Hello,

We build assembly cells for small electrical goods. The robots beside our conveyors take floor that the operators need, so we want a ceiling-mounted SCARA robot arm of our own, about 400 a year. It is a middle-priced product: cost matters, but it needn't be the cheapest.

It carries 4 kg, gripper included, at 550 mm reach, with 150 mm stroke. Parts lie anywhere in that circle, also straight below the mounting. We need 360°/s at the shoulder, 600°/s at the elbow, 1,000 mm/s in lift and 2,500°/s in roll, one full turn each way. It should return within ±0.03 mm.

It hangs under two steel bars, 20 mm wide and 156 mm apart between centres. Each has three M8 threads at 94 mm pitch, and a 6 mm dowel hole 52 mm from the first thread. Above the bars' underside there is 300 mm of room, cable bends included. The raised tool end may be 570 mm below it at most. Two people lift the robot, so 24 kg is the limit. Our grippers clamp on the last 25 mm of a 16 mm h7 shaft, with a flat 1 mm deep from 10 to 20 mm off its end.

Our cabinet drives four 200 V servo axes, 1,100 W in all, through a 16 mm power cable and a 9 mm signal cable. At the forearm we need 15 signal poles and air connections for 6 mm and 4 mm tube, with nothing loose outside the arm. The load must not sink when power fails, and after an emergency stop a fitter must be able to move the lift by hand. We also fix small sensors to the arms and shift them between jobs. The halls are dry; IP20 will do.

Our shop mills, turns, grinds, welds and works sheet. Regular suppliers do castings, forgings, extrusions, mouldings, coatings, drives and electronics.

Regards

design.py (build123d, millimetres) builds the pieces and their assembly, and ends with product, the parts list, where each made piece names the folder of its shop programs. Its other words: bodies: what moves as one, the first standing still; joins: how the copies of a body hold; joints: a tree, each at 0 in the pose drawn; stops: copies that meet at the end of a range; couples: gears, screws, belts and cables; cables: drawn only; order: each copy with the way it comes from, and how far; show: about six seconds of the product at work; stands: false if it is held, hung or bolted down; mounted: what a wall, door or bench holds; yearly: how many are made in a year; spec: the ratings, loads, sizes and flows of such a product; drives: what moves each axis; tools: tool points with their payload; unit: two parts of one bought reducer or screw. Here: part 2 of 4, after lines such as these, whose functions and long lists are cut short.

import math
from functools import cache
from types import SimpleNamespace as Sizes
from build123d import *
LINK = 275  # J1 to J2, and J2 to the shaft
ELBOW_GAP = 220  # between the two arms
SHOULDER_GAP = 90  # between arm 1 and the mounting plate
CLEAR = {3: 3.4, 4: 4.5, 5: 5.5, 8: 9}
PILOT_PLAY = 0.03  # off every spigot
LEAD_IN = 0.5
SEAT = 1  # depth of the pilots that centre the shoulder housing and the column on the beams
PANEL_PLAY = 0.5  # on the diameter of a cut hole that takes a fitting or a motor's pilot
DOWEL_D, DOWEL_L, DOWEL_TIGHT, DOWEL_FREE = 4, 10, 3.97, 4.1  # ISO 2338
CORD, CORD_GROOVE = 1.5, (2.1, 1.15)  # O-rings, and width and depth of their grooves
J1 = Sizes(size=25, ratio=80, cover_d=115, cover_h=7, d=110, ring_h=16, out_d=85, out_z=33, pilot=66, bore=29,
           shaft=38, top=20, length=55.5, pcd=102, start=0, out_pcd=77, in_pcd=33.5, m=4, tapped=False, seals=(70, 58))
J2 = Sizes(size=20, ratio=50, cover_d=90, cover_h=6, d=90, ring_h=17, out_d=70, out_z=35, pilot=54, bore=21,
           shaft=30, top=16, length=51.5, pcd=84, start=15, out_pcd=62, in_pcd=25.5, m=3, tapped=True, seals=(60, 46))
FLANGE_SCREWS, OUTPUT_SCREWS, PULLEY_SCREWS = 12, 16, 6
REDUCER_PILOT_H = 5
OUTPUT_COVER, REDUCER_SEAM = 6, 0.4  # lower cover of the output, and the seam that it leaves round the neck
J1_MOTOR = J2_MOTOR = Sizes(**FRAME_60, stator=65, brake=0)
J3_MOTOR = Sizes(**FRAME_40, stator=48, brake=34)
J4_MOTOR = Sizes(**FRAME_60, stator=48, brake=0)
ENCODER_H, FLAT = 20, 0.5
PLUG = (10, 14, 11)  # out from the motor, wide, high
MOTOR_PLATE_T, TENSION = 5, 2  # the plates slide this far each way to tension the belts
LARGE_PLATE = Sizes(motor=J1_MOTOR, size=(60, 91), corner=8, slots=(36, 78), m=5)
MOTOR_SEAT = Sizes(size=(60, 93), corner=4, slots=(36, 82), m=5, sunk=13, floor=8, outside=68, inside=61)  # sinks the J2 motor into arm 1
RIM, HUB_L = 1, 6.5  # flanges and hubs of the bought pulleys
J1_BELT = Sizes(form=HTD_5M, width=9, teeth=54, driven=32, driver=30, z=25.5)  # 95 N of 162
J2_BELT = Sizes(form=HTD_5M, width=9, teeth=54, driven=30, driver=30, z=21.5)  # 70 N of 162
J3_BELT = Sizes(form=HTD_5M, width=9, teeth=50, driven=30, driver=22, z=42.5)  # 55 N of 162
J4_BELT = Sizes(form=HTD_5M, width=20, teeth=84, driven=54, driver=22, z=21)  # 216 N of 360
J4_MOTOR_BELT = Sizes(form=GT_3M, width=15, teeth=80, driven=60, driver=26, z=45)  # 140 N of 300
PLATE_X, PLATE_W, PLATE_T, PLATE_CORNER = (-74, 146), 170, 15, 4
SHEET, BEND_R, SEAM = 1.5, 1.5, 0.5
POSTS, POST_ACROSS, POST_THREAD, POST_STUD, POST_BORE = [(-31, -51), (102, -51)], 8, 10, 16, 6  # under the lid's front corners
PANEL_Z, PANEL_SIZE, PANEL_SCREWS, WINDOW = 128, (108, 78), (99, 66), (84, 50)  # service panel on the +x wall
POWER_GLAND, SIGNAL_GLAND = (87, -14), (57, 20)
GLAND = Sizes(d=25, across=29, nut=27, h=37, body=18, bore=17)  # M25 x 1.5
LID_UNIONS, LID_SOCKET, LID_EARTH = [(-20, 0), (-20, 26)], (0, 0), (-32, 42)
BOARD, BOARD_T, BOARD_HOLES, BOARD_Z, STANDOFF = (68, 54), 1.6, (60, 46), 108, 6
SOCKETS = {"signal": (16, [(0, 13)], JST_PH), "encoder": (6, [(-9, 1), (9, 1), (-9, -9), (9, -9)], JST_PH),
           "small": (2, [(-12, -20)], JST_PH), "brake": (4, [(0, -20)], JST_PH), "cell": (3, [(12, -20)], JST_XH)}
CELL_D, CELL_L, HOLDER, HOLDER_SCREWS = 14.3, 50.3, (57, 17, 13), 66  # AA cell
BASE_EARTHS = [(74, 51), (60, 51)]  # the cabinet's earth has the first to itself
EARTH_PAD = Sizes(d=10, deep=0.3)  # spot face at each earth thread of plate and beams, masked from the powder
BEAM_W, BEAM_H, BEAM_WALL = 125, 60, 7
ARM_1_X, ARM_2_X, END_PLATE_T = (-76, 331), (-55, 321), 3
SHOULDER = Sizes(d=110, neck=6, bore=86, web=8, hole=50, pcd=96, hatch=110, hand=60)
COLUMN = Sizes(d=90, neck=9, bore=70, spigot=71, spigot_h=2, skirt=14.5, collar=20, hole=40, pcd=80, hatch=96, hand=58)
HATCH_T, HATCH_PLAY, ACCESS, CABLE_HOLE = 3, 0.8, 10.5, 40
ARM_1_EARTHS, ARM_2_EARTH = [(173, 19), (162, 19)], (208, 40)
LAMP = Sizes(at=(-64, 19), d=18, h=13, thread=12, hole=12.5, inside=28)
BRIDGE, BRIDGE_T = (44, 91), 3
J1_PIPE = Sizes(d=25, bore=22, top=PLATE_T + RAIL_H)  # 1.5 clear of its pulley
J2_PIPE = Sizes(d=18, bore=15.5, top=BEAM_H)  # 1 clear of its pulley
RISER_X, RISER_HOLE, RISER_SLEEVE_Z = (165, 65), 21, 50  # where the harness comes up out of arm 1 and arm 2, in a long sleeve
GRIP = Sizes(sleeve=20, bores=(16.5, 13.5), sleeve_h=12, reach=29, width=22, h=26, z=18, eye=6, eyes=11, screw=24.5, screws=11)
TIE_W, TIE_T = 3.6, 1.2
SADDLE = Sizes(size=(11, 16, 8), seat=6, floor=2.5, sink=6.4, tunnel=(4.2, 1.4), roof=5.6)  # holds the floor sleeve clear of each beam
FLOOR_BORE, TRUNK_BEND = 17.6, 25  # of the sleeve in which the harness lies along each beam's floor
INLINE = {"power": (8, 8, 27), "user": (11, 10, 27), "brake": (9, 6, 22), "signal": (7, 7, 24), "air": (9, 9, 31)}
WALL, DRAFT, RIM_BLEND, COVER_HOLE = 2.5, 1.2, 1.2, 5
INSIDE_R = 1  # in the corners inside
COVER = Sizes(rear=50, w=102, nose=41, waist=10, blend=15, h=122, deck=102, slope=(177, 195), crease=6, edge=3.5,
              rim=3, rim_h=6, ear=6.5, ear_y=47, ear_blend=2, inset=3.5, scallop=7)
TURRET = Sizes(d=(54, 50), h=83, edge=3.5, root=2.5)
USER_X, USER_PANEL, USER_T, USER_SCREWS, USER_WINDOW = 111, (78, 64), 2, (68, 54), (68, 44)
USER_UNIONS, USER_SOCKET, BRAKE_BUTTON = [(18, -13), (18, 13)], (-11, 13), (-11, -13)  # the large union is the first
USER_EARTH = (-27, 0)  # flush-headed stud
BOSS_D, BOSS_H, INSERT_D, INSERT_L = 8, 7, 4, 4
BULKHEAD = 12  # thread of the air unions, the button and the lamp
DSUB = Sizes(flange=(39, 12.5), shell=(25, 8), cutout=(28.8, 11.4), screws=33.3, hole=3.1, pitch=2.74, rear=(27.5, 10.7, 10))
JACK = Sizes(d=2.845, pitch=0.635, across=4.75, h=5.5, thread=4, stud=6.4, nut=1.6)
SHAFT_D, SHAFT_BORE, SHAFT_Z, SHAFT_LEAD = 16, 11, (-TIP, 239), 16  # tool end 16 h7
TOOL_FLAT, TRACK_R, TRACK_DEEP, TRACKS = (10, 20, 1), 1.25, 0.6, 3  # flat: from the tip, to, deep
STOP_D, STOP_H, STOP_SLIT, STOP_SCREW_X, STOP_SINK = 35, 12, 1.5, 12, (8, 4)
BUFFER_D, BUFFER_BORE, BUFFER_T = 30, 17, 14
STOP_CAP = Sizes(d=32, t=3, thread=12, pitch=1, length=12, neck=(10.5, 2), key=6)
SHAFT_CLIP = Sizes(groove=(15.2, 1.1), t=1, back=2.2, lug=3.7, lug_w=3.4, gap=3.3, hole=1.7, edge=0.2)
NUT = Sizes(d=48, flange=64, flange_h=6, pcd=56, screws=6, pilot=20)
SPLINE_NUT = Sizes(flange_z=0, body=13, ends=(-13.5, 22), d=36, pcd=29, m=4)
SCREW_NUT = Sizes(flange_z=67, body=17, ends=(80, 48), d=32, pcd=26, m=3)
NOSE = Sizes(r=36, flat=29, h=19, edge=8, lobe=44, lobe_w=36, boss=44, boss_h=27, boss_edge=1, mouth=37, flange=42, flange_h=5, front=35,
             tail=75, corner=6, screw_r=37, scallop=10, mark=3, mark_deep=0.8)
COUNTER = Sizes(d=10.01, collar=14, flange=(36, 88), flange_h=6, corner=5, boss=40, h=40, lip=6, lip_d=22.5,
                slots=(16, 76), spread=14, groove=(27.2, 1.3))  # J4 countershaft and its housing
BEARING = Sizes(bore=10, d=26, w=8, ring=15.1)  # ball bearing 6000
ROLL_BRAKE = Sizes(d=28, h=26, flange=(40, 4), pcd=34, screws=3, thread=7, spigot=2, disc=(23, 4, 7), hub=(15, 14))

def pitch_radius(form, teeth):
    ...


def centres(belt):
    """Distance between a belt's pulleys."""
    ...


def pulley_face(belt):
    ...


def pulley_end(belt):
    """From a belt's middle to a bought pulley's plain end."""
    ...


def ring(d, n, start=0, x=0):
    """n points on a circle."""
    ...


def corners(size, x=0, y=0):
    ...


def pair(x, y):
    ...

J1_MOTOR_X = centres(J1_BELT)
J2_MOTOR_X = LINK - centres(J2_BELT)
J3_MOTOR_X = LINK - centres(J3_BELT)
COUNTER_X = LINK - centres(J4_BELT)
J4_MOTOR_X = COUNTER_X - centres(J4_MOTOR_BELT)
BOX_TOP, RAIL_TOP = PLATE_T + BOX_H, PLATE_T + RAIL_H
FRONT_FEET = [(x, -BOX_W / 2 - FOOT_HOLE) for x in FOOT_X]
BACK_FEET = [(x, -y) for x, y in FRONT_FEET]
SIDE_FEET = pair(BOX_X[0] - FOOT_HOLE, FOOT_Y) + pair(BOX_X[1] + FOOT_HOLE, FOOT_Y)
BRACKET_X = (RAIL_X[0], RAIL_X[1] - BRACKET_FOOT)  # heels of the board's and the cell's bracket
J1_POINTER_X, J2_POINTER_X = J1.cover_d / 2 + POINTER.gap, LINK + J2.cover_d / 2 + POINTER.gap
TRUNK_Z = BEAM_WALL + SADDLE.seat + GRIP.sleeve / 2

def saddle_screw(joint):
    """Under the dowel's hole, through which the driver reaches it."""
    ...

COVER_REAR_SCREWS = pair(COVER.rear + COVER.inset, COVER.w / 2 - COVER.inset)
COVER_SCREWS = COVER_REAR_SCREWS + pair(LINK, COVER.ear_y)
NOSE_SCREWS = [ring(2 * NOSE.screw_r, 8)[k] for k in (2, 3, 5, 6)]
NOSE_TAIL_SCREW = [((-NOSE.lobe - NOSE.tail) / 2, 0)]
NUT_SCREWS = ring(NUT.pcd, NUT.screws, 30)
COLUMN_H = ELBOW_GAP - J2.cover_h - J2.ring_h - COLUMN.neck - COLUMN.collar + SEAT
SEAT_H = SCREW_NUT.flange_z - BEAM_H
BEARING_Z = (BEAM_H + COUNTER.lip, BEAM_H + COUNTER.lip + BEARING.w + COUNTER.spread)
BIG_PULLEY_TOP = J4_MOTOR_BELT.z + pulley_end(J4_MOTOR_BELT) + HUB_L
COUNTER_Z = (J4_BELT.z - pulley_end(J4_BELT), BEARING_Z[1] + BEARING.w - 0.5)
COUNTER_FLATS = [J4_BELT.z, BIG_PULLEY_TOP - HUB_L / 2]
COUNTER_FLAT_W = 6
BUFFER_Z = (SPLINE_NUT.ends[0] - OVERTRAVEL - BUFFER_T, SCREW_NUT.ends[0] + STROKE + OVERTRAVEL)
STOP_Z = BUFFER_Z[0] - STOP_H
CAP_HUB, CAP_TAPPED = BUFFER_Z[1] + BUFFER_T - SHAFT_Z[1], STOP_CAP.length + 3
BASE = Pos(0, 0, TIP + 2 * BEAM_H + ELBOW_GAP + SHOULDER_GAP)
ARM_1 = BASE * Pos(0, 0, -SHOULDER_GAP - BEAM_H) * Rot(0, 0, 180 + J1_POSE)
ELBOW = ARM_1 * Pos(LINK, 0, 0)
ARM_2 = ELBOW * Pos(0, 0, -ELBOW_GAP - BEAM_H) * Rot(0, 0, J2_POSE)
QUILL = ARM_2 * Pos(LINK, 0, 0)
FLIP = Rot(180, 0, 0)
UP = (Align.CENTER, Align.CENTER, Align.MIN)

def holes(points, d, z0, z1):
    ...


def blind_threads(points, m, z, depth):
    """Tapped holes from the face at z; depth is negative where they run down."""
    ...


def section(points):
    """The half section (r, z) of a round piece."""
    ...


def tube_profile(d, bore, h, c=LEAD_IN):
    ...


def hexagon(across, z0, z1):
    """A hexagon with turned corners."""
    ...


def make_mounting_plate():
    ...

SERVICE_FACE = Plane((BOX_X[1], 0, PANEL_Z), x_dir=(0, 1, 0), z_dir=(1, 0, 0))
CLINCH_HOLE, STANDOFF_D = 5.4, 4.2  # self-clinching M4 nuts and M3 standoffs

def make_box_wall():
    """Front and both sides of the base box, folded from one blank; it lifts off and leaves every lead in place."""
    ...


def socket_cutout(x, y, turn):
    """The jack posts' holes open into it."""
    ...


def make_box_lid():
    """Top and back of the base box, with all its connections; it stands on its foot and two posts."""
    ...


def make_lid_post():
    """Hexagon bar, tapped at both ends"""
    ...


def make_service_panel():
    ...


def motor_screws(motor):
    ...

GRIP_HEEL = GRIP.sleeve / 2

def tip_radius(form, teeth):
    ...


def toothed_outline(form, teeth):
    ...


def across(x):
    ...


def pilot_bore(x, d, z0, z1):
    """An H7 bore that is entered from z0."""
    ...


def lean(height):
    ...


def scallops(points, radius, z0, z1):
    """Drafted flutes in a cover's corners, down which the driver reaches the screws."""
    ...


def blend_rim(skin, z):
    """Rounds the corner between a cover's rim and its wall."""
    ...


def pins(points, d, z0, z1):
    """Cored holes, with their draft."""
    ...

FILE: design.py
def cover_plan(grow):
    """Outline of the cover on arm 2: a round nose, an S-bend out to the straight sides, a flat back."""
    c = COVER
    step = c.w / 2 - c.nose
    run = math.sqrt(4 * c.blend * step - step**2)
    start, end = LINK - c.waist, LINK - c.waist - run
    turn = math.asin(run / (2 * c.blend))
    middle = (start - (c.blend - grow) * math.sin(turn), c.nose + c.blend - (c.blend - grow) * math.cos(turn))
    with BuildSketch() as plan:
        with BuildLine():
            CenterArc((LINK, 0), c.nose + grow, -90, 180)
            Line((c.rear - grow, -c.w / 2 - grow), (c.rear - grow, c.w / 2 + grow))
            for s in (1, -1):
                Line((LINK, s * (c.nose + grow)), (start, s * (c.nose + grow)))
                RadiusArc((start, s * (c.nose + grow)), (middle[0], s * middle[1]), s * (c.blend - grow))
                RadiusArc((middle[0], s * middle[1]), (end, s * (c.w / 2 + grow)), -s * (c.blend + grow))
                Line((end, s * (c.w / 2 + grow)), (c.rear - grow, s * (c.w / 2 + grow)))
        make_face()
    return plan.sketch


@cache
def cover_body(inset):
    """The cover on arm 2 with its turret: its skin, or with an inset the room inside."""
    c, t = COVER, TURRET
    top, deck, shift = c.h - inset, c.deck - inset, inset * math.tan(math.radians(22.5))
    with BuildPart() as body:
        extrude(cover_plan(-inset), top, dir=(0, 0, 1), taper=DRAFT)
        with BuildSketch(Plane.XZ) as step:
            Polygon((0, deck), (c.slope[0] + shift, deck), (c.slope[1] + shift, top), (0, top), align=None)
            fillet(step.vertices().sort_by_distance((c.slope[0], deck, 0))[0], c.crease + inset)
        extrude(amount=c.w, both=True, mode=Mode.SUBTRACT)
        upper = [e for e in body.edges() if e.bounding_box().min.Z > deck - 1]
        creases = [e for e in upper if e.bounding_box().size.Y > c.w / 2 and c.slope[0] - c.crease < e.center().X < c.slope[1] + 2]
        fillet([e for e in upper if e not in creases], c.edge - inset)
        add(scallops(COVER_REAR_SCREWS, c.scallop + inset, -1, c.h), mode=Mode.SUBTRACT)
        if inset:
            flutes = [f for f in body.faces().filter_by(GeomType.CONE) if f.center().X < c.rear + 2 * c.scallop]
            fillet([e for f in flutes for e in f.edges() if e.center().Z > 1], INSIDE_R)
        with Locations((LINK, 0, top)):
            Cone(t.d[0] / 2 - inset, t.d[1] / 2 - inset, t.h, align=UP)
        fillet(body.edges().group_by(Axis.Z)[-1], t.edge - inset)
        root = [e for e in body.edges().filter_by(GeomType.CIRCLE) if abs(e.radius - t.d[0] / 2 + inset) < 0.01]
        fillet(root, t.root + inset)
    return body.part


@cache
def cover_skin():
    c = COVER
    with BuildSketch() as rim:
        add(cover_plan(c.rim))
        fillet(rim.vertices().group_by(Axis.X)[0], c.rim + c.inset)
        with Locations(*pair(LINK, c.ear_y)):
            Circle(c.ear)
        fillet([v for v in rim.vertices() if abs(math.hypot(v.X - LINK, abs(v.Y) - c.ear_y) - c.ear) < 0.01 and abs(v.Y) < c.ear_y - 1], c.ear_blend)
    with BuildPart() as skin:
        extrude(rim.sketch, c.rim_h, dir=(0, 0, 1), taper=DRAFT)
        add(cover_body(0))
        blend_rim(skin, c.rim_h)
    return skin.part


USER_BOSSES = corners(USER_SCREWS, USER_X)


@cache
def cover_room():
    c, under = COVER, COVER.deck - WALL
    with BuildPart() as step:  # the rim is stepped inside too, to keep the wall even
        extrude(cover_plan(0), c.rim_h - WALL, dir=(0, 0, 1), taper=DRAFT)
        fillet(step.edges().group_by(Axis.Z)[-1], INSIDE_R)
        add(scallops(COVER_REAR_SCREWS, c.scallop, -1, c.rim_h), mode=Mode.SUBTRACT)
    with BuildPart() as room:
        add(cover_body(WALL))
        add(step.part)
        add(scallops(USER_BOSSES, BOSS_D / 2 - lean(c.deck - BOSS_H), c.deck - BOSS_H, c.deck), mode=Mode.SUBTRACT)
        fillet([e for e in room.edges(Select.LAST) if abs(e.center().Z - under) < 0.01 and e.is_closed], INSIDE_R)
        with BuildSketch(Plane.XY.offset(under)):
            with Locations((USER_X, 0)):
                RectangleRounded(*USER_WINDOW, 3)
        extrude(amount=WALL, taper=DRAFT)
        with Locations(*[(x, y, c.deck - BOSS_H) for x, y in USER_BOSSES]):
            Cylinder(INSERT_D / 2, BOSS_H, align=UP)
        add(pins(COVER_SCREWS, COVER_HOLE, 0, c.rim_h))
    return room.part


@cache
def make_arm_2_cover():
    with BuildPart() as cover:
        add(cover_skin())
        add(cover_room(), mode=Mode.SUBTRACT)
    return cover.part


@cache
def make_user_panel():
    with BuildPart() as panel:
        with BuildSketch():
            RectangleRounded(*USER_PANEL, 4)
            with Locations(*USER_UNIONS, BRAKE_BUTTON):
                Circle((BULKHEAD + PANEL_PLAY) / 2, mode=Mode.SUBTRACT)
            add(socket_cutout(*USER_SOCKET, 0), mode=Mode.SUBTRACT)
        extrude(amount=USER_T)
        holes(corners(USER_SCREWS), CLEAR[3], 0, USER_T)
        holes([USER_EARTH], 4, 0, USER_T)
    return panel.part


# ================================================================ lift and roll
@cache
def nose_outlines():
    """The nut housing from below: its flange, and its dome with the lobe behind it, before the front is cut flat."""
    n = NOSE
    with BuildSketch() as flange:
        Circle(n.flange)
        Rectangle(n.tail, 2 * n.flange, align=(Align.MAX, Align.CENTER))
        fillet(flange.vertices().group_by(Axis.X)[0], n.corner)
        split(bisect_by=Plane.YZ.offset(n.front), keep=Keep.BOTTOM)
    with BuildSketch() as dome:
        Circle(n.r)
        with Locations((n.lobe_w / 2 - n.lobe, 0)):
            Circle(n.lobe_w / 2)
        split(bisect_by=Plane.XZ)
        fillet([v for v in dome.vertices() if abs(v.Y) > 1], n.corner)
        mirror(about=Plane.XZ)
    return flange.sketch, dome.sketch


NOSE_BORE_DEPTH, NOSE_THREAD = SPLINE_NUT.body + 1, 8
NOSE_MARK = (NOSE.flat + NOSE.mark / 2 - NOSE.mark_deep, 0)  # J4's zero line runs down the flat


@cache
def make_nut_housing():
    """Holds the spline nut under the nose of arm 2."""
    n, (flange, dome) = NOSE, nose_outlines()
    with BuildPart() as housing:
        extrude(dome, n.h, dir=(0, 0, -1))
        fillet(housing.edges().group_by(Axis.Z)[0], n.edge)
        split(bisect_by=Plane.YZ.offset(n.flat), keep=Keep.BOTTOM)
        holes(NOSE_SCREWS, n.scallop, -n.h, 0)
        holes([NOSE_MARK], n.mark, -n.h, 0)
        extrude(flange, n.flange_h, dir=(0, 0, -1))
        with Locations((0, 0, -n.boss_h)):
            Cylinder(n.boss / 2, n.boss_h, align=UP)
        chamfer(housing.edges().group_by(Axis.Z)[0], n.boss_edge)
        pilot_bore(0, NUT.d, 0, -NOSE_BORE_DEPTH)
        holes([(0, 0)], n.mouth, -n.boss_h, 0)
        holes(NOSE_SCREWS + NOSE_TAIL_SCREW, CLEAR[4], -n.flange_h, 0)
        blind_threads(NUT_SCREWS, 4, 0, -NOSE_THREAD)
    return housing.part


def seat_profile():
    return tube_profile(NUT.flange, NUT.d, SEAT_H)


@cache
def make_nut_seat():
    """Lifts the screw nut until its pulley runs inside the beam"""
    with BuildPart() as seat:
        revolve(section(seat_profile()), Axis.Z)
        holes(NUT_SCREWS, CLEAR[4], 0, SEAT_H)
    return seat.part


def stop_profile():
    """The bore's lower edge, which lies on the circlip, is only broken."""
    bore = SHAFT_D + 0.02
    return [(bore / 2, 0, SHAFT_CLIP.edge), *tube_profile(STOP_D, bore, STOP_H)[1:]]


def stop_notch():
    """The room for the clamp screw's head, open to the rim."""
    with BuildSketch() as notch:
        with Locations((STOP_SCREW_X + STOP_SINK[0] / 2, STOP_H / 2)):
            SlotCenterToCenter(STOP_SINK[0], STOP_SINK[0])
    return notch.sketch


@cache
def make_stop_collar():
    with BuildPart() as collar:
        revolve(section(stop_profile()), Axis.Z)
        Box(STOP_D, STOP_SLIT, STOP_H, align=(Align.MIN, Align.CENTER, Align.MIN), mode=Mode.SUBTRACT)
        with Locations(Location((STOP_SCREW_X, 0, STOP_H / 2), (-90, 0, 0))):
            holes([(0, 0)], 4, -STOP_D, 0)
            holes([(0, 0)], CLEAR[4], 0, STOP_D)
        with BuildSketch(Plane.XZ.offset(-STOP_SINK[1])) as notch:
            add(stop_notch())
        extrude(notch.sketch, -STOP_D, mode=Mode.SUBTRACT)
    return collar.part


def cap_profile(neck=True):
    """z = 0 on the shaft's end; without the neck, it is what the turning tool leaves."""
    s, top = STOP_CAP, CAP_HUB + STOP_CAP.t
    r, (root, wide) = s.thread / 2, s.neck
    relief = [(r, -wide), (root / 2, -wide), (root / 2, 0)] if neck else [(r, 0)]
    return [(s.key / 2, -s.length), (r, -s.length, 0.8), *relief, (SHAFT_D / 2, 0, 0.2), (SHAFT_D / 2, CAP_HUB),
            (s.d / 2, CAP_HUB, 0.3), (s.d / 2, top, 0.3), (s.key / 2, top)]


@cache
def make_stop_cap():
    """Screwed into the shaft's top with a hexagon key; it carries the upper buffer, and keeps shaft and payload in the robot"""
    s = STOP_CAP
    with BuildPart() as cap:
        revolve(section(cap_profile()), Axis.Z)
        key_socket(s.key, CAP_HUB + s.t, CAP_HUB + s.t + s.length)
    return cap.part


@cache
def make_buffer():
    with BuildPart() as buffer:
        Cylinder(BUFFER_D / 2, BUFFER_T, align=UP)
        Hole(BUFFER_BORE / 2)
    return buffer.part


CLIP_Z = BEARING_Z[1] + BEARING.w - BEAM_H


@cache
def make_bearing_housing():
    """Carries the countershaft, and slides to tension the second J4 belt"""
    c = COUNTER
    with BuildPart() as housing:
        with BuildSketch():
            RectangleRounded(*c.flange, c.corner)
            with Locations(*corners(c.slots)):
                SlotCenterToCenter(2 * TENSION, CLEAR[4], mode=Mode.SUBTRACT)
        extrude(amount=c.flange_h)
        Cylinder(c.boss / 2, c.h, align=UP)
        pilot_bore(0, BEARING.d, c.h, c.lip)
        holes([(0, 0)], c.lip_d, 0, c.lip)
        holes([(0, 0)], c.groove[0], CLIP_Z, CLIP_Z + c.groove[1])  # DIN 472 circlip 26
        blind_threads(ring(ROLL_BRAKE.pcd, ROLL_BRAKE.screws), 3, c.h, -ROLL_BRAKE.thread)
    return housing.part


COUNTER_COLLAR, COUNTER_THREAD = (J4_BELT.z + pulley_end(J4_BELT), J4_MOTOR_BELT.z - pulley_end(J4_MOTOR_BELT)), 11


def countershaft_profile(stock=0):
    """Both seats are ground to 10 m5; stock is what the lathe leaves on them."""
    r, (low, high), collar = COUNTER.d / 2 + stock, COUNTER_Z, COUNTER_COLLAR
    return [(0, low), (r, low, LEAD_IN + stock), (r, collar[0]), (COUNTER.collar / 2, collar[0], 0.3),
            (COUNTER.collar / 2, collar[1], 0.3), (r, collar[1]), (r, high, LEAD_IN + stock), (0, high)]


@cache
def make_countershaft():
    with BuildPart() as shaft:
        revolve(section(countershaft_profile()), Axis.Z)
        with Locations(*[(COUNTER.d - FLAT, 0, z) for z in COUNTER_FLATS]):
            Box(COUNTER.d, COUNTER.d, COUNTER_FLAT_W, mode=Mode.SUBTRACT)
        blind_threads([(0, 0)], 5, COUNTER_Z[1], -COUNTER_THREAD)
    return shaft.part


PULLEY_SPACER = tube_profile(COUNTER.collar, BEARING.bore + 0.2, BEARING_Z[0] - BIG_PULLEY_TOP, 0.2)
INNER_SPACER = tube_profile(COUNTER.collar, BEARING.bore + 0.2, COUNTER.spread, 0.2)
OUTER_SPACER = tube_profile(BEARING.d - 0.1, COUNTER.lip_d - 0.5, COUNTER.spread, 0.2)


def spacer(profile):
    with BuildPart() as sleeve:
        revolve(section(profile), Axis.Z)
    return sleeve.part


@cache
def make_pulley_spacer():
    return spacer(PULLEY_SPACER)


@cache
def make_inner_spacer():
    return spacer(INNER_SPACER)


@cache
def make_outer_spacer():
    return spacer(OUTER_SPACER)


# ================================================================ bought: fasteners
CAP_HEAD = {3: (5.5, 3, 2.5), 4: (7, 4, 3), 5: (8.5, 5, 4)}  # diameter, height, key
BUTTON_HEAD = {3: (5.7, 1.65, 2), 4: (7.6, 2.2, 2.5), 5: (9.5, 2.75, 3)}
WASHER = {3: (3.2, 7, 0.5), 4: (4.3, 9, 0.8), 5: (5.3, 10, 1)}
HEX_NUT = {3: (5.5, 2.4), 4: (7, 3.2), BULKHEAD: (14, 3), GLAND.d: (30, 6)}
LARGE_WASHER, TOOTHED_WASHER, SET_SCREW_L = (5.3, 15, 1.2), (4.3, 8, 0.5), 5


def key_socket(key, z, depth):
    with BuildSketch(Plane.XY.offset(z)) as socket:
        RegularPolygon(key / 2, 6, major_radius=False)
    extrude(socket.sketch, -depth, mode=Mode.SUBTRACT)


@cache
def make_cap_screw(m, length):
    d, h, key = CAP_HEAD[m]
    with BuildPart() as screw:
        revolve(section([(0, -length), (m / 2, -length, 0.1 * m), (m / 2, 0), (d / 2, 0), (d / 2, h, 0.1 * m), (0, h)]), Axis.Z)
        key_socket(key, h, 0.55 * h)
    return screw.part


@cache
def make_washer_screw(m, length):
    """A cap screw with a captive washer; z = 0 under the washer."""
    _, d, t = WASHER[m]
    with BuildPart() as screw:
        Cylinder(d / 2, t, align=UP)
        add(Pos(0, 0, t) * make_cap_screw(m, length))
    return screw.part


@cache
def make_button_screw(m, length):
    d, h, key = BUTTON_HEAD[m]
    with BuildPart() as screw:
        with BuildSketch(Plane.XZ):
            with BuildLine():
                Polyline((0.62 * key, h), (0, h), (0, -length), (m / 2, -length), (m / 2, 0), (d / 2, 0), (d / 2, 0.15 * h))
                RadiusArc((d / 2, 0.15 * h), (0.62 * key, h), -0.6 * d)
            make_face()
        revolve(axis=Axis.Z)
        key_socket(key, h, 0.6 * h)
    return screw.part


@cache
def make_countersunk_screw(length):
    with BuildPart() as screw:
        revolve(section([(0, -length), (1.5, -length), (1.5, -1.86), (3.36, 0), (0, 0)]), Axis.Z)
        key_socket(2, 0, 1.1)
    return screw.part


@cache
def make_set_screw():
    with BuildPart() as screw:
        revolve(section([(0, -SET_SCREW_L), (2, -SET_SCREW_L, LEAD_IN), (2, 0), (0, 0)]), Axis.Z)
        key_socket(2, 0, 2)
    return screw.part


@cache
def make_stud(m, end):
    with BuildPart() as stud:
        revolve(section([(0, 0), (m / 2, 0), (m / 2, end, 0.1 * m), (0, end)]), Axis.Z)
    return stud.part


@cache
def make_ring(bore, d, h, z=0):
    """Washers, inserts, standoffs and sleeves."""
    with BuildPart() as part:
        with Locations((0, 0, z)):
            Cylinder(d / 2, h, align=UP)
        holes([(0, 0)], bore, z, z + h)
    return part.part


@cache
def make_nut(m):
    with BuildPart() as nut:
        add(hexagon(HEX_NUT[m][0], 0, HEX_NUT[m][1]))
        Hole(m / 2)
    return nut.part


@cache
def make_clinch_nut():
    with BuildPart() as nut:
        revolve(section([(2, -0.9), (CLINCH_HOLE / 2, -0.9), (CLINCH_HOLE / 2, 0), (3.95, 0), (3.95, 2), (2, 2)]), Axis.Z)
    return nut.part


@cache
def make_dowel():
    with BuildPart() as pin:
        revolve(section([(0, 0), (DOWEL_D / 2, 0, 0.4), (DOWEL_D / 2, DOWEL_L, 0.4), (0, DOWEL_L)]), Axis.Z)
    return pin.part


@cache
def make_o_ring(bore):
    with BuildPart() as seal:
        Torus((bore + CORD) / 2, CORD / 2)
    return seal.part


@cache
def make_circlip():
    r = COUNTER.groove[0] / 2
    with BuildPart() as clip:
        with BuildSketch():
            Circle(r)
            with Locations((0, -0.5)):
                Circle(r - 2.3, mode=Mode.SUBTRACT)
            with Locations((-4.6, -10.2), (4.6, -10.2)):  # lugs for the pliers
                Circle(2.2)
                Circle(1, mode=Mode.SUBTRACT)
            Rectangle(5.3, 2 * r, align=(Align.CENTER, Align.MAX), mode=Mode.SUBTRACT)
        extrude(amount=1.2)
    return clip.part


def make_shaft_circlip():
    s, r = SHAFT_CLIP, SHAFT_CLIP.groove[0] / 2
    lug_x = (s.gap + s.lug_w) / 2
    with BuildPart() as clip:
        with BuildSketch():
            with Locations((0, 0.2 * s.back)):
                Circle(r + 0.8 * s.back)
            Rectangle(s.gap + 2 * s.lug_w, r + s.lug, align=(Align.CENTER, Align.MAX))
            Circle(r + s.lug, mode=Mode.INTERSECT)
            Circle(r, mode=Mode.SUBTRACT)
            Rectangle(s.gap, 2 * r, align=(Align.CENTER, Align.MAX), mode=Mode.SUBTRACT)
            with Locations(*[(x, -math.sqrt((r + s.lug - s.hole)**2 - x**2)) for x in (-lug_x, lug_x)]):  # for the pliers
                Circle(s.hole / 2, mode=Mode.SUBTRACT)
        extrude(amount=s.t)
    return clip.part


def make_jack_post():
    """Holds a D-sub socket on its panel, and takes the lock screw of the user's plug."""
    with BuildPart() as post:
        add(hexagon(JACK.across, 0, JACK.h))
        add(make_stud(JACK.d, -JACK.stud))
        holes([(0, 0)], JACK.d, JACK.h - JACK.thread, JACK.h)
    return post.part


def make_jack_nut():
    with BuildPart() as nut:
        add(hexagon(JACK.across, 0, JACK.nut))
        Hole(JACK.d / 2)
    return nut.part


# ================================================================ bought: strain wave reducers, inside
RUN = 0.1  # between the parts of a bought unit that turn on each other
OUTPUT_THREAD, INPUT_THREAD, RING_TAPPED = 10, 7, 9


def tooth_circle(s):
    return round(1.27 * s.size, 1)


def seal_groove(bore, z, way):
    r, (w, deep) = (bore + CORD) / 2, CORD_GROOVE
    revolve(section([(r - w / 2, z), (r + w / 2, z), (r + w / 2, z + way * deep), (r - w / 2, z + way * deep)]), Axis.Z, mode=Mode.SUBTRACT)


def make_reducer_cover(s):
    """Holds the input bearing and its lip seal, and centres the unit."""
    bore = s.shaft / 2 + RUN
    with BuildPart() as cover:
        revolve(section([(bore, REDUCER_PILOT_H), ((s.pilot - PILOT_PLAY) / 2, REDUCER_PILOT_H, LEAD_IN), ((s.pilot - PILOT_PLAY) / 2, 0),
                         (s.cover_d / 2, 0, 0.3), (s.cover_d / 2, -s.cover_h, 0.4), (bore, -s.cover_h)]), Axis.Z)
        holes(ring(s.pcd, FLANGE_SCREWS, s.start), CLEAR[s.m], -s.cover_h, 0)
        seal_groove(s.seals[0], 0, -1)
    return cover.part


def roller_race(s, r):
    """The vee of the crossed rollers."""
    z = -s.cover_h - s.ring_h / 2 - 1
    return [(r, z - 3), (r + 3, z), (r, z + 3)]


def make_reducer_flexspline(s):
    """The thin toothed hat, and the outer ring of the crossed roller bearing that clamps its brim."""
    top, foot, teeth, race = -s.cover_h, -s.cover_h - s.ring_h, tooth_circle(s), s.out_d / 2 + RUN
    with BuildPart() as hat:
        revolve(section([(teeth - 0.8, top), (s.d / 2, top, 0.4), (s.d / 2, foot, 0.4), (race, foot), *roller_race(s, race),
                         (race, top - 1), (teeth, top - 1), (teeth, 7 - s.out_z), (teeth - 0.8, 7 - s.out_z)]), Axis.Z)
        screws = ring(s.pcd, FLANGE_SCREWS, s.start)
        holes(screws, s.m, top - RING_TAPPED, top) if s.tapped else holes(screws, CLEAR[s.m], foot, top)
    return hat.part


def make_reducer_output(s):
    """The circular spline, the inner ring of the crossed roller bearing, and the lower cover."""
    r, top, face = (s.out_d - PILOT_PLAY) / 2, -s.cover_h - 1.5, -s.out_z
    teeth, bore, lid = tooth_circle(s) + RUN, s.shaft / 2 + RUN, face + OUTPUT_COVER
    seam = [(r, lid - REDUCER_SEAM), (r - REDUCER_SEAM, lid), (r, lid + REDUCER_SEAM)]
    with BuildPart() as output:
        revolve(section([(bore, face), (r, face, LEAD_IN), *seam, *roller_race(s, r), (r, top), (teeth, top), (teeth, lid), (bore, lid)]), Axis.Z)
        holes(ring(s.out_pcd, OUTPUT_SCREWS), s.m, face, face + OUTPUT_THREAD)
        seal_groove(s.seals[1], face, 1)
    return output.part


def make_wave_generator(s):
    """The hollow input shaft, with the cam and its thin bearing."""
    r, cam, low = (s.shaft - PILOT_PLAY) / 2, tooth_circle(s) - 0.8 - RUN, s.top - s.length
    with BuildPart() as shaft:
        revolve(section([(s.bore / 2, low), (r, low, 0.3), (r, 8 - s.out_z), (cam, 8 - s.out_z, LEAD_IN), (cam, 17 - s.out_z, LEAD_IN),
                         (r, 17 - s.out_z), (r, s.top, LEAD_IN), (s.bore / 2, s.top)]), Axis.Z)
        holes(ring(s.in_pcd, PULLEY_SCREWS), 3, s.top - INPUT_THREAD, s.top)
    return shaft.part


# ================================================================ bought: servo motors, pulleys and belts
def motor_outline(s):
    with BuildSketch() as outline:
        Rectangle(s.side, s.side)
        clear = s.pcd - CAP_HEAD[s.m][0] - 1.5
        Rectangle(clear, clear, rotation=45, mode=Mode.INTERSECT)
    return outline.sketch


def plug_height(s, part):
    return {"power": s.stator, "brake": s.stator + s.brake, "encoder": s.stator + s.brake + ENCODER_H}[part] - ENCODER_H / 2


def keyed_plug(s, part):
    with Locations((0, s.side / 2 + PLUG[0] / 2 - 1.5, plug_height(s, part))):
        Box(PLUG[1], PLUG[0] + 3, PLUG[2])


def make_motor_stator(s):
    with BuildPart() as stator:
        with BuildSketch():
            RectangleRounded(s.side, s.side, 3)
        extrude(amount=s.flange)
        extrude(motor_outline(s), s.stator)
        with Locations((0, 0, -2.5)):
            Cylinder((s.pilot - PILOT_PLAY) / 2, 2.5, align=UP)
        keyed_plug(s, "power")
        holes(motor_screws(s), CLEAR[s.m], 0, s.flange)
        holes([(0, 0)], s.side / 2 + 1, 12 - RUN, s.stator - 8 + RUN)
        holes([(0, 0)], s.shaft + RUN, -2.5, s.stator)
    return stator.part


def make_motor_rotor(s):
    r, drum = s.shaft / 2, s.side / 4
    with BuildPart() as rotor:
        revolve(section([(0, -s.shaft_l), (r, -s.shaft_l, LEAD_IN), (r, 12), (drum, 12), (drum, s.stator - 8), (r, s.stator - 8),
                         (r, s.stator + s.brake + 6), (0, s.stator + s.brake + 6)]), Axis.Z)
        with Locations((2 * r - FLAT, 0, -s.shaft_l)):
            Box(2 * r, 2 * r, s.shaft_l - 5, align=UP, mode=Mode.SUBTRACT)
    return rotor.part


def make_motor_brake(s):
    with BuildPart() as brake:
        extrude(Pos(0, 0, s.stator) * motor_outline(s), s.brake)
        keyed_plug(s, "brake")
        holes([(0, 0)], s.shaft + RUN, s.stator, s.stator + s.brake)
    return brake.part


def make_motor_encoder(s):
    low, r = s.stator + s.brake, (s.pcd - CAP_HEAD[s.m][0] - 3) / 2
    with BuildPart() as encoder:
        revolve(section([(s.shaft / 2 + 1, low), (r, low), (r, low + ENCODER_H, 2), (0, low + ENCODER_H), (0, low + 8), (s.shaft / 2 + 1, low + 8)]), Axis.Z)
        keyed_plug(s, "encoder")
    return encoder.part


BRAKE_FOOT = CLIP_Z + LARGE_WASHER[2] - COUNTER.h  # the disc's hub stands on the countershaft's washer
BRAKE_HUB_Z = (BRAKE_FOOT, BRAKE_FOOT + ROLL_BRAKE.hub[1])


def make_roll_brake():
    """Coil, springs and armature, centred in the bearing housing's bore."""
    s = ROLL_BRAKE
    disc, low, high = s.disc
    bore, room, spigot = s.hub[0] / 2 + 0.5, disc / 2 + 0.5, (BEARING.d - PILOT_PLAY) / 2
    with BuildPart() as brake:
        revolve(section([(bore, -s.spigot), (spigot, -s.spigot, LEAD_IN), (spigot, 0), (s.flange[0] / 2, 0, 0.3),
                         (s.flange[0] / 2, s.flange[1], 0.3), (s.d / 2, s.flange[1]), (s.d / 2, s.h, LEAD_IN), (bore, s.h),
                         (bore, high + RUN), (room, high + RUN), (room, low - RUN), (bore, low - RUN)]), Axis.Z)
        holes(ring(s.pcd, s.screws), CLEAR[3], 0, s.flange[1])
    return brake.part


def make_roll_brake_disc():
    """The friction disc on its hub, which the countershaft's screw clamps."""
    (disc, low, high), hub, bore = ROLL_BRAKE.disc, ROLL_BRAKE.hub[0] / 2, CLEAR[5] / 2
    with BuildPart() as rotor:
        revolve(section([(bore, BRAKE_HUB_Z[0]), (hub, BRAKE_HUB_Z[0], 0.3), (hub, low), (disc / 2, low), (disc / 2, high), (hub, high),
                         (hub, BRAKE_HUB_Z[1], 0.3), (bore, BRAKE_HUB_Z[1])]), Axis.Z)
    return rotor.part


def set_screw_z(p):
    """In a bought pulley's hub, or between the teeth of one that has none."""
    return pulley_end(p.belt) + p.hub / 2 if p.hub else 0


def set_screw_reach(p):
    return p.bore / 2 + SET_SCREW_L + 0.5 if p.hub else tip_radius(p.belt.form, p.teeth)


def radial(p, turn):
    """Where a set screw's top lies in a bought pulley: one bears on the flat, one a quarter turn on."""
    return Rot(0, 0, turn) * Pos(p.bore / 2 - (0 if turn else FLAT) + SET_SCREW_L, 0, set_screw_z(p)) * Rot(0, 90, 0)


def make_flanged_pulley(p):
    """z = 0 in the middle of the belt, hub up."""
    face, end, teeth = pulley_face(p.belt), pulley_end(p.belt), toothed_outline(p.belt.form, p.teeth)
    with BuildPart() as pulley:
        extrude(Pos(0, 0, -face / 2) * teeth, face, dir=(0, 0, 1))
        with Locations((0, 0, -end), (0, 0, face / 2)):
            Cylinder(tip_radius(p.belt.form, p.teeth) + 2, RIM, align=UP)
        if p.hub:
            with Locations((0, 0, end)):
                Cylinder(set_screw_reach(p), p.hub, align=UP)
        for turn in (0, 90):
            with Locations(radial(p, turn)):
                holes([(0, 0)], 4, -SET_SCREW_L - 1, set_screw_reach(p))
        Hole(p.bore / 2 + 0.01)
    return pulley.part


BELT_TOOTH = [(0.2, 0.91), (0.4, 0.68), (0.49, 0.17), (0.62, -0.02)]  # half a tooth, as shares of its groove's width and depth


def make_timing_belt(b):
    """The driven pulley at the origin, the driver along +x; z = 0 in the middle of its width."""
    f, c = b.form, centres(b)
    r1, r2 = pitch_radius(f, b.driven), pitch_radius(f, b.driver)
    a = math.asin((r1 - r2) / c)
    run, wrap = c * math.cos(a), r1 * (math.pi / 2 + a)

    def spot(s, h):
        """s along the upper half from behind the driven pulley, h outside the pitch line."""
        if s < wrap:
            return -(r1 + h) * math.cos(s / r1), (r1 + h) * math.sin(s / r1)
        if s < wrap + run:
            return (r1 + h) * math.sin(a) + (s - wrap) * math.cos(a), (r1 + h) * math.cos(a) - (s - wrap) * math.sin(a)
        t = math.pi / 2 - a - (s - wrap - run) / r2
        return c + (r2 + h) * math.cos(t), (r2 + h) * math.sin(t)

    half = [(u * f.groove, -f.land - h * f.depth) for u, h in BELT_TOOTH]
    tooth = [(-u, h) for u, h in half[::-1]] + half
    upper = [spot(k * f.pitch + u, h) for k in range(b.teeth // 2 + 1) for u, h in tooth][len(half):-len(half)]
    left, right = spot(wrap, f.back), spot(wrap + run, f.back)
    with BuildPart() as belt:
        with BuildSketch():
            with BuildLine():
                Line(left, right)
                ThreePointArc(right, (c + r2 + f.back, 0), (right[0], -right[1]))
                Line((right[0], -right[1]), (left[0], -left[1]))
                ThreePointArc((left[0], -left[1]), (-r1 - f.back, 0), left)
            make_face()
            Polygon(*[(x, -y) for x, y in upper], *upper[::-1], align=None, mode=Mode.SUBTRACT)
        extrude(amount=b.width / 2, both=True)
    return belt.part


# ================================================================ bought: ball screw spline
TRACK_RADIUS, SCREW_TRACK = SHAFT_D / 2 + TRACK_R - TRACK_DEEP, (-22, 250)
TRACK_CENTRES = ring(2 * TRACK_RADIUS, TRACKS, 60)
NUT_THREAD = 8


def make_shaft():
    """Hollow, with a helical ball track for the screw nut and three straight ones for the spline nut; the tool clamps on its end."""
    with BuildPart() as turn:
        with BuildSketch(Plane.XZ):
            with Locations((TRACK_RADIUS, 0)):
                Circle(TRACK_R)
        sweep(path=Edge.make_helix(SHAFT_LEAD, SHAFT_LEAD, TRACK_RADIUS), is_frenet=True)
    with BuildPart() as shaft:
        revolve(Pos(0, 0, SHAFT_Z[0]) * section(tube_profile(SHAFT_D, SHAFT_BORE, SHAFT_Z[1] - SHAFT_Z[0])), Axis.Z)
        for z in range(*SCREW_TRACK, SHAFT_LEAD):
            add(Pos(0, 0, z) * Rot(0, 0, 30) * turn.part, mode=Mode.SUBTRACT)
        holes(TRACK_CENTRES, 2 * TRACK_R, *SHAFT_Z)
        add(make_ring(SHAFT_CLIP.groove[0], 2 * SHAFT_D, SHAFT_CLIP.groove[1], STOP_Z - SHAFT_CLIP.groove[1]), mode=Mode.SUBTRACT)
        holes([(0, 0)], STOP_CAP.thread, SHAFT_Z[1] - CAP_TAPPED, SHAFT_Z[1])
        with Locations((SHAFT_D - TOOL_FLAT[2], 0, SHAFT_Z[0] + TOOL_FLAT[0])):
            Box(SHAFT_D, SHAFT_D, TOOL_FLAT[1] - TOOL_FLAT[0], align=UP, mode=Mode.SUBTRACT)
    return shaft.part


BALL_D, BALL_SUNK, BALLS, BALL_ROWS = 4, 0.8, 16, 9  # each nut turns on two rows of balls


def ball_circle(s):
    return s.d / 2 + BALL_D / 2 - BALL_SUNK


def ball_rows(s):
    middle = s.flange_z + (NUT.flange_h - s.body) / 2
    return [(0, 0, middle - BALL_ROWS / 2), (0, 0, middle + BALL_ROWS / 2)]


def ball_races(s):
    with Locations(*ball_rows(s)):
        Torus(ball_circle(s), BALL_D / 2 + 0.02, mode=Mode.SUBTRACT)


def make_ball_row(s):
    """One row of balls in its cage."""
    r = ball_circle(s)
    with BuildPart() as row:
        revolve(section([(r - 0.6, -0.8), (r + 0.6, -0.8), (r + 0.6, 0.8), (r - 0.6, 0.8)]), Axis.Z)
        with PolarLocations(r, BALLS, 180 / BALLS):
            Sphere(BALL_D / 2)
    return row.part


def make_nut_ring(s):
    """The outer ring of a nut's angular contact bearing, with a shield at each end"""
    low, top, shield, bore = s.flange_z - s.body, s.flange_z + NUT.flange_h, s.d / 2 + 0.6, s.d / 2 + BALL_D - 2 * BALL_SUNK
    body, flange = (NUT.d - PILOT_PLAY) / 2, (NUT.flange - PILOT_PLAY) / 2
    with BuildPart() as outer:
        revolve(section([(shield, low), (body, low, LEAD_IN), (body, s.flange_z), (flange, s.flange_z), (flange, top, LEAD_IN),
                         (shield, top), (shield, top - 0.8), (bore, top - 0.8), (bore, low + 0.8), (shield, low + 0.8)]), Axis.Z)
        ball_races(s)
        holes(NUT_SCREWS, CLEAR[4], s.flange_z, top)
    return outer.part


def make_turning_nut(s, keyed):
    """ends: the face that the buffer meets, and the face that takes the pulley"""
    (low, high), face = sorted(s.ends), s.ends[1]
    way = math.copysign(1, face - s.ends[0])
    with BuildPart() as nut:
        revolve(section([(0, low), (s.d / 2, low, LEAD_IN), (s.d / 2, high, LEAD_IN), (0, high)]), Axis.Z)
        ball_races(s)
        with Locations((0, 0, face + way)):
            Cylinder((NUT.pilot - PILOT_PLAY) / 2, 2)
        with BuildSketch(Plane.XY.offset(low - 2)):
            Circle(SHAFT_D / 2 + PILOT_PLAY)
            if keyed:
                with Locations(*TRACK_CENTRES):  # the rows of balls
                    Circle(TRACK_R - PILOT_PLAY, mode=Mode.SUBTRACT)
        extrude(amount=high - low + 4, mode=Mode.SUBTRACT)
        holes(ring(s.pcd, PULLEY_SCREWS), s.m, face, face - way * NUT_THREAD)
    return nut.part


# ================================================================ bought: fittings and electrics
POWER_CABLE, SIGNAL_CABLE = 16, 9

def make_gland(cable):
    g = GLAND
    with BuildPart() as gland:
        with Locations((0, 0, -9)):
            Cylinder(g.d / 2, g.h, align=UP)
        add(hexagon(g.across, 0, 6))
        add(hexagon(g.across, g.body - 6, g.body))
        add(hexagon(g.nut, g.body + 1, g.h - 6))
        with BuildPart() as dome:
            with Locations((0, 0, g.body + 2)):
                Cylinder(g.nut / 2 - 0.1, g.h - g.body - 2, align=UP)
            fillet(dome.edges().group_by(Axis.Z)[-1], 5.5)
        holes([(0, 0)], g.bore, -9, g.body)
        holes([(0, 0)], g.bore, g.h - 3, g.h)
        holes([(0, 0)], cable, g.body, g.h)  # its seal, drawn tight on the cable
    return gland.part


UNION_DEPTH, AIR_TUBE = 18, 4


def make_air_union(s):
    """Inside the robot both sizes take the same tube."""
    r, top = BULKHEAD / 2, s.d / 2
    with BuildPart() as union:
        revolve(section([(0, -UNION_DEPTH), (5, -UNION_DEPTH), (5, -12), (r, -12), (r, 0), (top, 0), (top, s.h - 2.5), (s.tube / 2 + 1.5, s.h - 2.5),
                         (s.tube / 2 + 1.5, s.h - 1.3), (top - 0.3, s.h - 1.3), (top - 0.3, s.h, 0.3), (0, s.h)]), Axis.Z)
        add(hexagon(14, 0, 3))
        Hole(AIR_TUBE / 2 + 0.1)
        holes([(0, 0)], s.tube + 0.2, 0, s.h)
    return union.part


def make_air_coupler():
    """A straight push-in union; the tube runs along z."""
    d, _, length = INLINE["air"]
    with BuildPart() as coupler:
        Cylinder(d / 2, length)
        chamfer(coupler.edges().filter_by(GeomType.CIRCLE), 1)
        Hole(AIR_TUBE / 2 + 0.1)
    return coupler.part


def make_user_socket():
    with BuildPart() as socket:
        with BuildSketch():
            RectangleRounded(*DSUB.flange, 1)
        extrude(amount=1)
        with BuildSketch(Plane.XY.offset(1)) as shell:
            Trapezoid(*DSUB.shell, 80)
            fillet(shell.vertices(), 2)
        extrude(amount=5.5)
        with BuildSketch():
            RectangleRounded(*DSUB.rear[:2], 2.5)
        extrude(amount=-DSUB.rear[2])
        holes(ring(DSUB.screws, 2), DSUB.hole, 0, 1)
        holes([(DSUB.pitch * (k - 7) / 2, 1.42 * (1 if k % 2 else -1)) for k in range(15)], 1, 3, 6.5)
    return socket.part


BUTTON_DEPTH = 20


def make_brake_button():
    with BuildPart() as button:
        revolve(section([(0, -BUTTON_DEPTH), (BULKHEAD / 2, -BUTTON_DEPTH), (BULKHEAD / 2, 0), (7, 0), (7, 1.5, 0.6), (4.5, 1.5),
                         (4.5, 2.5, 0.3), (0, 2.5)]), Axis.Z)
    return button.part


def make_lamp():
    """It hangs under the wall: a ribbed collar and a clear dome."""
    r = LAMP.d / 2
    with BuildPart() as lamp:
        with BuildSketch(Plane.XZ):
            with BuildLine():
                Polyline((0, -LAMP.h), (0, LAMP.inside), (LAMP.thread / 2, LAMP.inside), (LAMP.thread / 2, 0), (r, 0), (r, -4.5), (r - 0.5, -4.5))
                RadiusArc((r - 0.5, -4.5), (0, -LAMP.h), r - 0.5)
            make_face()
        revolve(axis=Axis.Z)
        holes(ring(LAMP.d + 1.4, 12), 2, -4.5, 0)
    return lamp.part


def make_board_socket(kind):
    """JST header with its keyed plug in it"""
    poles, _, s = SOCKETS[kind]
    length = s.pitch * poles + s.ends
    with BuildPart() as socket:
        Box(length, s.w, s.h, align=UP)
        with Locations((0, s.w / 2, 2)):
            Box(length - 3, 1, s.h, align=UP, mode=Mode.SUBTRACT)
    return socket.part


HOLDER_FLOOR, CELL_BAY = 1.5, 14.6


def make_cell_holder():
    with BuildPart() as holder:
        Box(*HOLDER, align=UP)
        with BuildSketch():
            SlotCenterToCenter(HOLDER_SCREWS, 8)
        extrude(amount=HOLDER_FLOOR)
        with Locations((0, 0, HOLDER_FLOOR + CELL_BAY / 2)):
            Cylinder(CELL_BAY / 2, CELL_L, rotation=(0, 90, 0), mode=Mode.SUBTRACT)
            Box(CELL_L, CELL_D - 0.8, CELL_D, align=UP, mode=Mode.SUBTRACT)
        holes(ring(HOLDER_SCREWS, 2), CLEAR[3], 0, HOLDER_FLOOR)
    return holder.part


def make_cell():
    with BuildPart() as cell:
        revolve(section([(0, 0), (CELL_D / 2, 0, 0.4), (CELL_D / 2, CELL_L - 1.2, 0.4), (2.5, CELL_L - 1.2), (2.5, CELL_L), (0, CELL_L)]), Axis.Z)
    return cell.part


TAG_T, TAG_L, TAG_BARREL = 0.8, 18, 4.5


def make_earth_tag():
    with BuildPart() as tag:
        with BuildSketch():
            Circle(4.25)
            Rectangle(10, 3.5, align=(Align.MIN, Align.CENTER))
            Circle(4.3 / 2, mode=Mode.SUBTRACT)
        extrude(amount=TAG_T)
        with Locations((TAG_L - 5, 0, TAG_BARREL / 2)):
            Cylinder(TAG_BARREL / 2 - 0.05, 10, rotation=(0, 90, 0))
    return tag.part


def make_inline_plug(size):
    """Both halves, mated, with the latch; the lead runs along z."""
    with BuildPart() as plug:
        Box(*size)
        chamfer(plug.edges().filter_by(Axis.Z), 1.5)
        with Locations((size[0] / 2, 0, 0)):
            Box(2, 3, size[2] / 3)
    return plug.part


def make_tie_saddle():
    """The sleeve lies along x in its cradle; the tie runs across, over the sunk head of its screw."""
    s = SADDLE
    with BuildPart() as saddle:
        with BuildSketch():
            RectangleRounded(*s.size[:2], 2)
        extrude(amount=s.size[2])
        with Locations((0, 0, s.seat + GRIP_HEEL)):
            Cylinder(GRIP_HEEL, s.size[0], rotation=(0, 90, 0), mode=Mode.SUBTRACT)
        with Locations((0, 0, s.roof - s.tunnel[1])):
            Box(s.tunnel[0], s.size[1], s.tunnel[1], align=UP, mode=Mode.SUBTRACT)
        holes([(0, 0)], s.sink, s.floor, s.size[2])
        holes([(0, 0)], CLEAR[3], 0, s.floor)
    return saddle.part


def make_floor_sleeve(riser_x):
    with BuildPart() as sleeve:
        with BuildLine(Plane.XZ):
            CenterArc((TRUNK_BEND, TRUNK_BEND), TRUNK_BEND, 180, 90)
            Line((TRUNK_BEND, 0), (riser_x - TRUNK_BEND, 0))
            CenterArc((riser_x - TRUNK_BEND, TRUNK_BEND), TRUNK_BEND, 270, 90)
        with BuildSketch(Plane.XY.offset(TRUNK_BEND)):
            Circle(GRIP_HEEL)
            Circle(FLOOR_BORE / 2, mode=Mode.SUBTRACT)
        sweep()
    return sleeve.part


def make_tie(back, strip):
    """Round a sleeve, and behind the strip of a bracket or saddle, whose back and half width are given."""
    r = GRIP_HEEL
    reach = math.hypot(r, strip)
    turn = math.pi - math.atan2(strip, r) - math.acos(r / reach)
    touch = (r * math.cos(turn), r * math.sin(turn))
    with BuildSketch() as bundle:
        with BuildLine():
            ThreePointArc(touch, (r, 0), (touch[0], -touch[1]))
            Polyline((touch[0], -touch[1]), (-back, -strip), (-back, strip), touch)
        make_face()
    with BuildPart() as tie:
        with BuildSketch():
            add(bundle.sketch)
            offset(amount=TIE_T)
            with Locations((r + 2.5, 0)):  # the ratchet head
                Rectangle(4.5, 6)
            add(bundle.sketch, mode=Mode.SUBTRACT)
        extrude(amount=TIE_W / 2, both=True)
    return tie.part


# ================================================================ places
def down(frame, points, z):
    """Places for pieces that stand on the face at z; screws point down."""
    return [frame * Pos(x, y, z) for x, y in points]


def up(frame, points, z):
    """Places under the face at z; screws point up."""
    return [frame * Pos(x, y, z) * FLIP for x, y in points]


def each(frames, places):
    return [place for frame in frames for place in places(frame)]


def along(point, way):
    """A place on a run of cable, with a plug's latch to the side."""
    return Location(Plane(point, x_dir=(0, 1, 0) if way[2] else (-way[1], way[0], 0), z_dir=way))


def copies(places, part):
    return [place * part for place in places]


HALF_TURN = Rot(0, 0, 180)
J1_OUTPUT, J2_OUTPUT = ARM_1 * Pos(0, 0, BEAM_H + SHOULDER_GAP), ARM_2 * Pos(0, 0, BEAM_H + ELBOW_GAP)
SEATS = [ARM_1 * Pos(0, 0, BEAM_H - SEAT), ARM_2 * Pos(0, 0, BEAM_H - SEAT)]
COLLAR = SEATS[1] * Pos(0, 0, COLUMN_H)
LARGE_PLATES = [BASE * Pos(J1_MOTOR_X, 0, RAIL_TOP), ARM_2 * Pos(J4_MOTOR_X, 0, BEAM_H)]
J2_SEAT, J3_PLATE = ARM_1 * Pos(J2_MOTOR_X, 0, BEAM_H), ARM_2 * Pos(J3_MOTOR_X, 0, BEAM_H)
ON_PLATE = Pos(0, 0, MOTOR_PLATE_T)
ROTORS = [LARGE_PLATES[0] * ON_PLATE, J2_SEAT * Pos(0, 0, -MOTOR_SEAT.sunk), J3_PLATE * ON_PLATE, LARGE_PLATES[1] * ON_PLATE]
MOTORS = [rotor * Rot(0, 0, turn) for rotor, turn in zip(ROTORS, (180, -90, 0, 180))]  # turned for their plugs
LARGE_SLOTS = [place for plate, s in ((LARGE_PLATES[0], LARGE_PLATE), (J2_SEAT, MOTOR_SEAT), (LARGE_PLATES[1], LARGE_PLATE))
               for place in down(plate, corners(s.slots), MOTOR_PLATE_T)]
COUNTERSHAFT = ARM_2 * Pos(COUNTER_X, 0, 0)
J4_BRAKE = COUNTERSHAFT * Pos(0, 0, BEAM_H + COUNTER.h)


def on_shaft(frame, x, belt, teeth, bore, hub=HUB_L):
    return Sizes(place=frame * Pos(x, 0, belt.z), belt=belt, teeth=teeth, bore=bore, hub=hub)


BOUGHT_PULLEYS = {
    "J1 motor pulley": on_shaft(BASE, J1_MOTOR_X, J1_BELT, J1_BELT.driver, J1_MOTOR.shaft),
    "J2 motor pulley": on_shaft(ARM_1, J2_MOTOR_X, J2_BELT, J2_BELT.driver, J2_MOTOR.shaft),
    "J3 motor pulley": on_shaft(ARM_2, J3_MOTOR_X, J3_BELT, J3_BELT.driver, J3_MOTOR.shaft),
    "J4 motor pulley": on_shaft(ARM_2, J4_MOTOR_X, J4_MOTOR_BELT, J4_MOTOR_BELT.driver, J4_MOTOR.shaft),
    "Countershaft wheel": on_shaft(ARM_2, COUNTER_X, J4_MOTOR_BELT, J4_MOTOR_BELT.driven, COUNTER.d),
    "Countershaft pinion": on_shaft(ARM_2, COUNTER_X, J4_BELT, J4_BELT.driver, COUNTER.d, hub=0)}
SET_SCREWS = [p.place * radial(p, turn) for p in BOUGHT_PULLEYS.values() for turn in (0, 90)]
INPUT_PULLEYS = [BASE * Pos(0, 0, J1.top), ELBOW * Pos(0, 0, J2.top)]
NUT_PULLEYS = [QUILL * Pos(0, 0, SCREW_NUT.ends[1]) * FLIP, QUILL * Pos(0, 0, SPLINE_NUT.ends[1])]
BRIDGES = [BASE * Pos(0, 0, J1_PIPE.top), ELBOW * Pos(0, 0, J2_PIPE.top)]
RISERS = [arm * Pos(x, 0, BEAM_H) for arm, x in zip((ARM_1, ARM_2), RISER_X)]
GRIPS = [place * Rot(0, 0, 90) for bridge, riser in zip(BRIDGES, RISERS) for place in (bridge * Pos(0, 0, BRIDGE_T), riser)]
TIES = [grip * Pos(0, 0, GRIP.z) for grip in GRIPS]
SADDLES = down(ARM_1, saddle_screw(SHOULDER), BEAM_WALL) + down(ARM_2, saddle_screw(COLUMN), BEAM_WALL)
FLOOR_TIES = [saddle * Pos(0, 0, TRUNK_Z - BEAM_WALL) * Rot(0, -90, 0) for saddle in SADDLES]
SLEEVE_Z, RISER_SLEEVE_H = RISER_SLEEVE_Z - BEAM_H, BEAM_H + GRIP.z + GRIP.sleeve_h / 2 - RISER_SLEEVE_Z
POINTERS = [BASE * Pos(J1_POINTER_X, 0, 0) * FLIP, ARM_1 * Pos(J2_POINTER_X, 0, 0) * FLIP]
END_PLATES = [arm * Location(across(x)) * Rot(0, turn, 0) for arm, ends in ((ARM_1, ARM_1_X), (ARM_2, ARM_2_X)) for x, turn in zip(ends, (180, 0))]
HATCHES = [arm * Pos(0, 0, HATCH_T) * FLIP for arm in (ARM_1, ARM_2)]
SERVICE = BASE * Location(SERVICE_FACE)
CELL_HOLDER = BASE * Location(Plane((BRACKET_X[1] + SHEET, 0, PANEL_Z), x_dir=(0, 1, 0), z_dir=(1, 0, 0)))
BOARD_BACK = BASE * Location(Plane((BRACKET_X[0], 0, BOARD_Z), x_dir=(0, 1, 0), z_dir=(1, 0, 0)))
BOARD_FACE = STANDOFF + BOARD_T
LID = BASE * Pos(0, 0, BOX_TOP)
DECK = ARM_2 * Pos(USER_X, 0, BEAM_H + COVER.deck)
USER_FACE = DECK * Pos(0, 0, USER_T)
USER_SOCKETS = [LID * Location(LID_SOCKET, 90), USER_FACE * Pos(*USER_SOCKET)]
# Each earth point is bare metal. On it lie a serrated washer, which bites into it, then the tag, a plain washer, and the screw or nut
PLATE_PAD_Z, BEAM_PAD_Z = PLATE_T - EARTH_PAD.deep, BEAM_H - EARTH_PAD.deep
EARTHS = {"supply": BASE * Pos(*BASE_EARTHS[0], PLATE_PAD_Z), "plate": BASE * Pos(*BASE_EARTHS[1], PLATE_PAD_Z) * HALF_TURN,
          **{name: ARM_1 * Pos(*at, BEAM_PAD_Z) * Rot(0, 0, 90) for name, at in zip(("elbow", "arm 1"), ARM_1_EARTHS)},
          "arm 2": ARM_2 * Pos(*ARM_2_EARTH, BEAM_PAD_Z) * HALF_TURN,
          "lid": LID * Pos(*LID_EARTH, -SHEET) * FLIP, "panel": DECK * Pos(*USER_EARTH) * FLIP}
TAGS = {name: pad * Pos(0, 0, TOOTHED_WASHER[2]) for name, pad in EARTHS.items()}
TAG_SEATS = [tag * Pos(0, 0, TAG_T + WASHER[4][2]) for tag in TAGS.values()]
# Under the gland the power cable's jacket ends, and its five leads part; three run over the J1 motor to their plugs.
POWER_LEADS = {name: (POWER_GLAND[0] + x, POWER_GLAND[1] + y) for name, (x, y) in zip(("P2", "P4", "P1", "earth", "P3"), ring(10.5, 5, 108))}
POWER_RUNS = {name: (Vector(*POWER_LEADS[name], z), Vector(22, y, z)) for name, (y, z) in {"P2": (6, 154), "P3": (-2, 143), "P4": (-22, 149)}.items()}
# Under the hood the leads pass the J2 motor one over the other: side, height, kind of plug
HOOD_Y = 38.5
HOOD_PLUG_X = (202, 238)
HOOD_RUNS = {"P2": (1, 102, None), "P3": (1, 108.5, "power"), "E3": (1, 115, "signal"), "24 V": (1, 122, "brake"), "air a": (1, 129, "air"),
             "E4": (-1, 102, "signal"), "air b": (-1, 108.5, "air"), "P4": (-1, 115, "power"), "E2": (-1, 122, None), "user": (-1, 129, "user")}
USER_LOOP_Z, BUTTON_LOOP = 141, (-30, 136.8)
PLUGS = {  # lead and body: kind, place
    **{(name, "base"): ("power", BASE * along((a + b) / 2, tuple(b - a))) for name, (a, b) in POWER_RUNS.items()},
    ("user", "base"): ("user", BASE * along((*LID_SOCKET, 148), (0, 0, -1))),
    **{(name, "arm 1"): (kind, ARM_1 * along((HOOD_PLUG_X[k % 2], side * HOOD_Y, z), (1, 0, 0)))
       for k, (name, (side, z, kind)) in enumerate(HOOD_RUNS.items(), 1) if kind},
    ("user", "arm 2"): ("user", ARM_2 * along((147, 0, USER_LOOP_Z), (-1, 0, 0))),
    ("button", "arm 2"): ("brake", ARM_2 * along((126, *BUTTON_LOOP), (-1, 0, 0)))}
BUFFERS = [QUILL * Pos(0, 0, z) for z in BUFFER_Z]
STOP = QUILL * Pos(0, 0, STOP_Z)
SEAL_Z = CORD_GROOVE[1] - CORD / 2  # the cord lies on its groove's floor


def pulley_screws(place, s):
    return down(place, ring(s.pcd, PULLEY_SCREWS), s.hub + s.face - s.recess)


def bought_pulley(name):
    return BOUGHT_PULLEYS[name].place * make_flanged_pulley(BOUGHT_PULLEYS[name])


def plug_places(kind):
    return [place for other, place in PLUGS.values() if other == kind]


if __name__ == "__main__":
    assembly = Compound(children=[
        # base
        BASE * make_mounting_plate(),  # Mounting plate-1
        BASE * make_box_wall(),  # Box wall-1
        BASE * make_box_lid(),  # Box lid-1
        *copies(down(BASE, BACK_FEET + FRONT_FEET + SIDE_FEET, PLATE_T + SHEET), make_cap_screw(4, 8)),  # Box screw
        *copies(down(BASE, POSTS, PLATE_T + POST_STUD / 2), make_stud(5, -POST_STUD)),  # Post stud
        *copies(down(BASE, POSTS, PLATE_T), make_lid_post()),  # Lid post
        *copies(down(LID, POSTS, 0), make_button_screw(5, 8)),  # Lid screw
        *copies(up(SERVICE, corners(PANEL_SCREWS), -SHEET), make_clinch_nut()),  # Clinch nut
        SERVICE * make_service_panel(),  # Service panel-1
        *copies(down(SERVICE, corners(PANEL_SCREWS), SHEET), make_button_screw(4, 6)),  # Service panel screw
        CELL_HOLDER * make_cell_holder(),  # Cell holder-1
        CELL_HOLDER * Pos(-CELL_L / 2, 0, HOLDER_FLOOR + CELL_D / 2) * Rot(0, 90, 0) * make_cell(),  # Backup cell-1
        *copies(down(CELL_HOLDER, ring(HOLDER_SCREWS, 2), HOLDER_FLOOR), make_button_screw(3, 6)),  # Holder screw
        *copies(up(CELL_HOLDER, ring(HOLDER_SCREWS, 2), -SHEET), make_nut(3)),  # Holder nut
        LID * Pos(*POWER_GLAND) * make_gland(POWER_CABLE),  # Power gland-1
        LID * Pos(*SIGNAL_GLAND) * make_gland(SIGNAL_CABLE),  # Signal gland-1
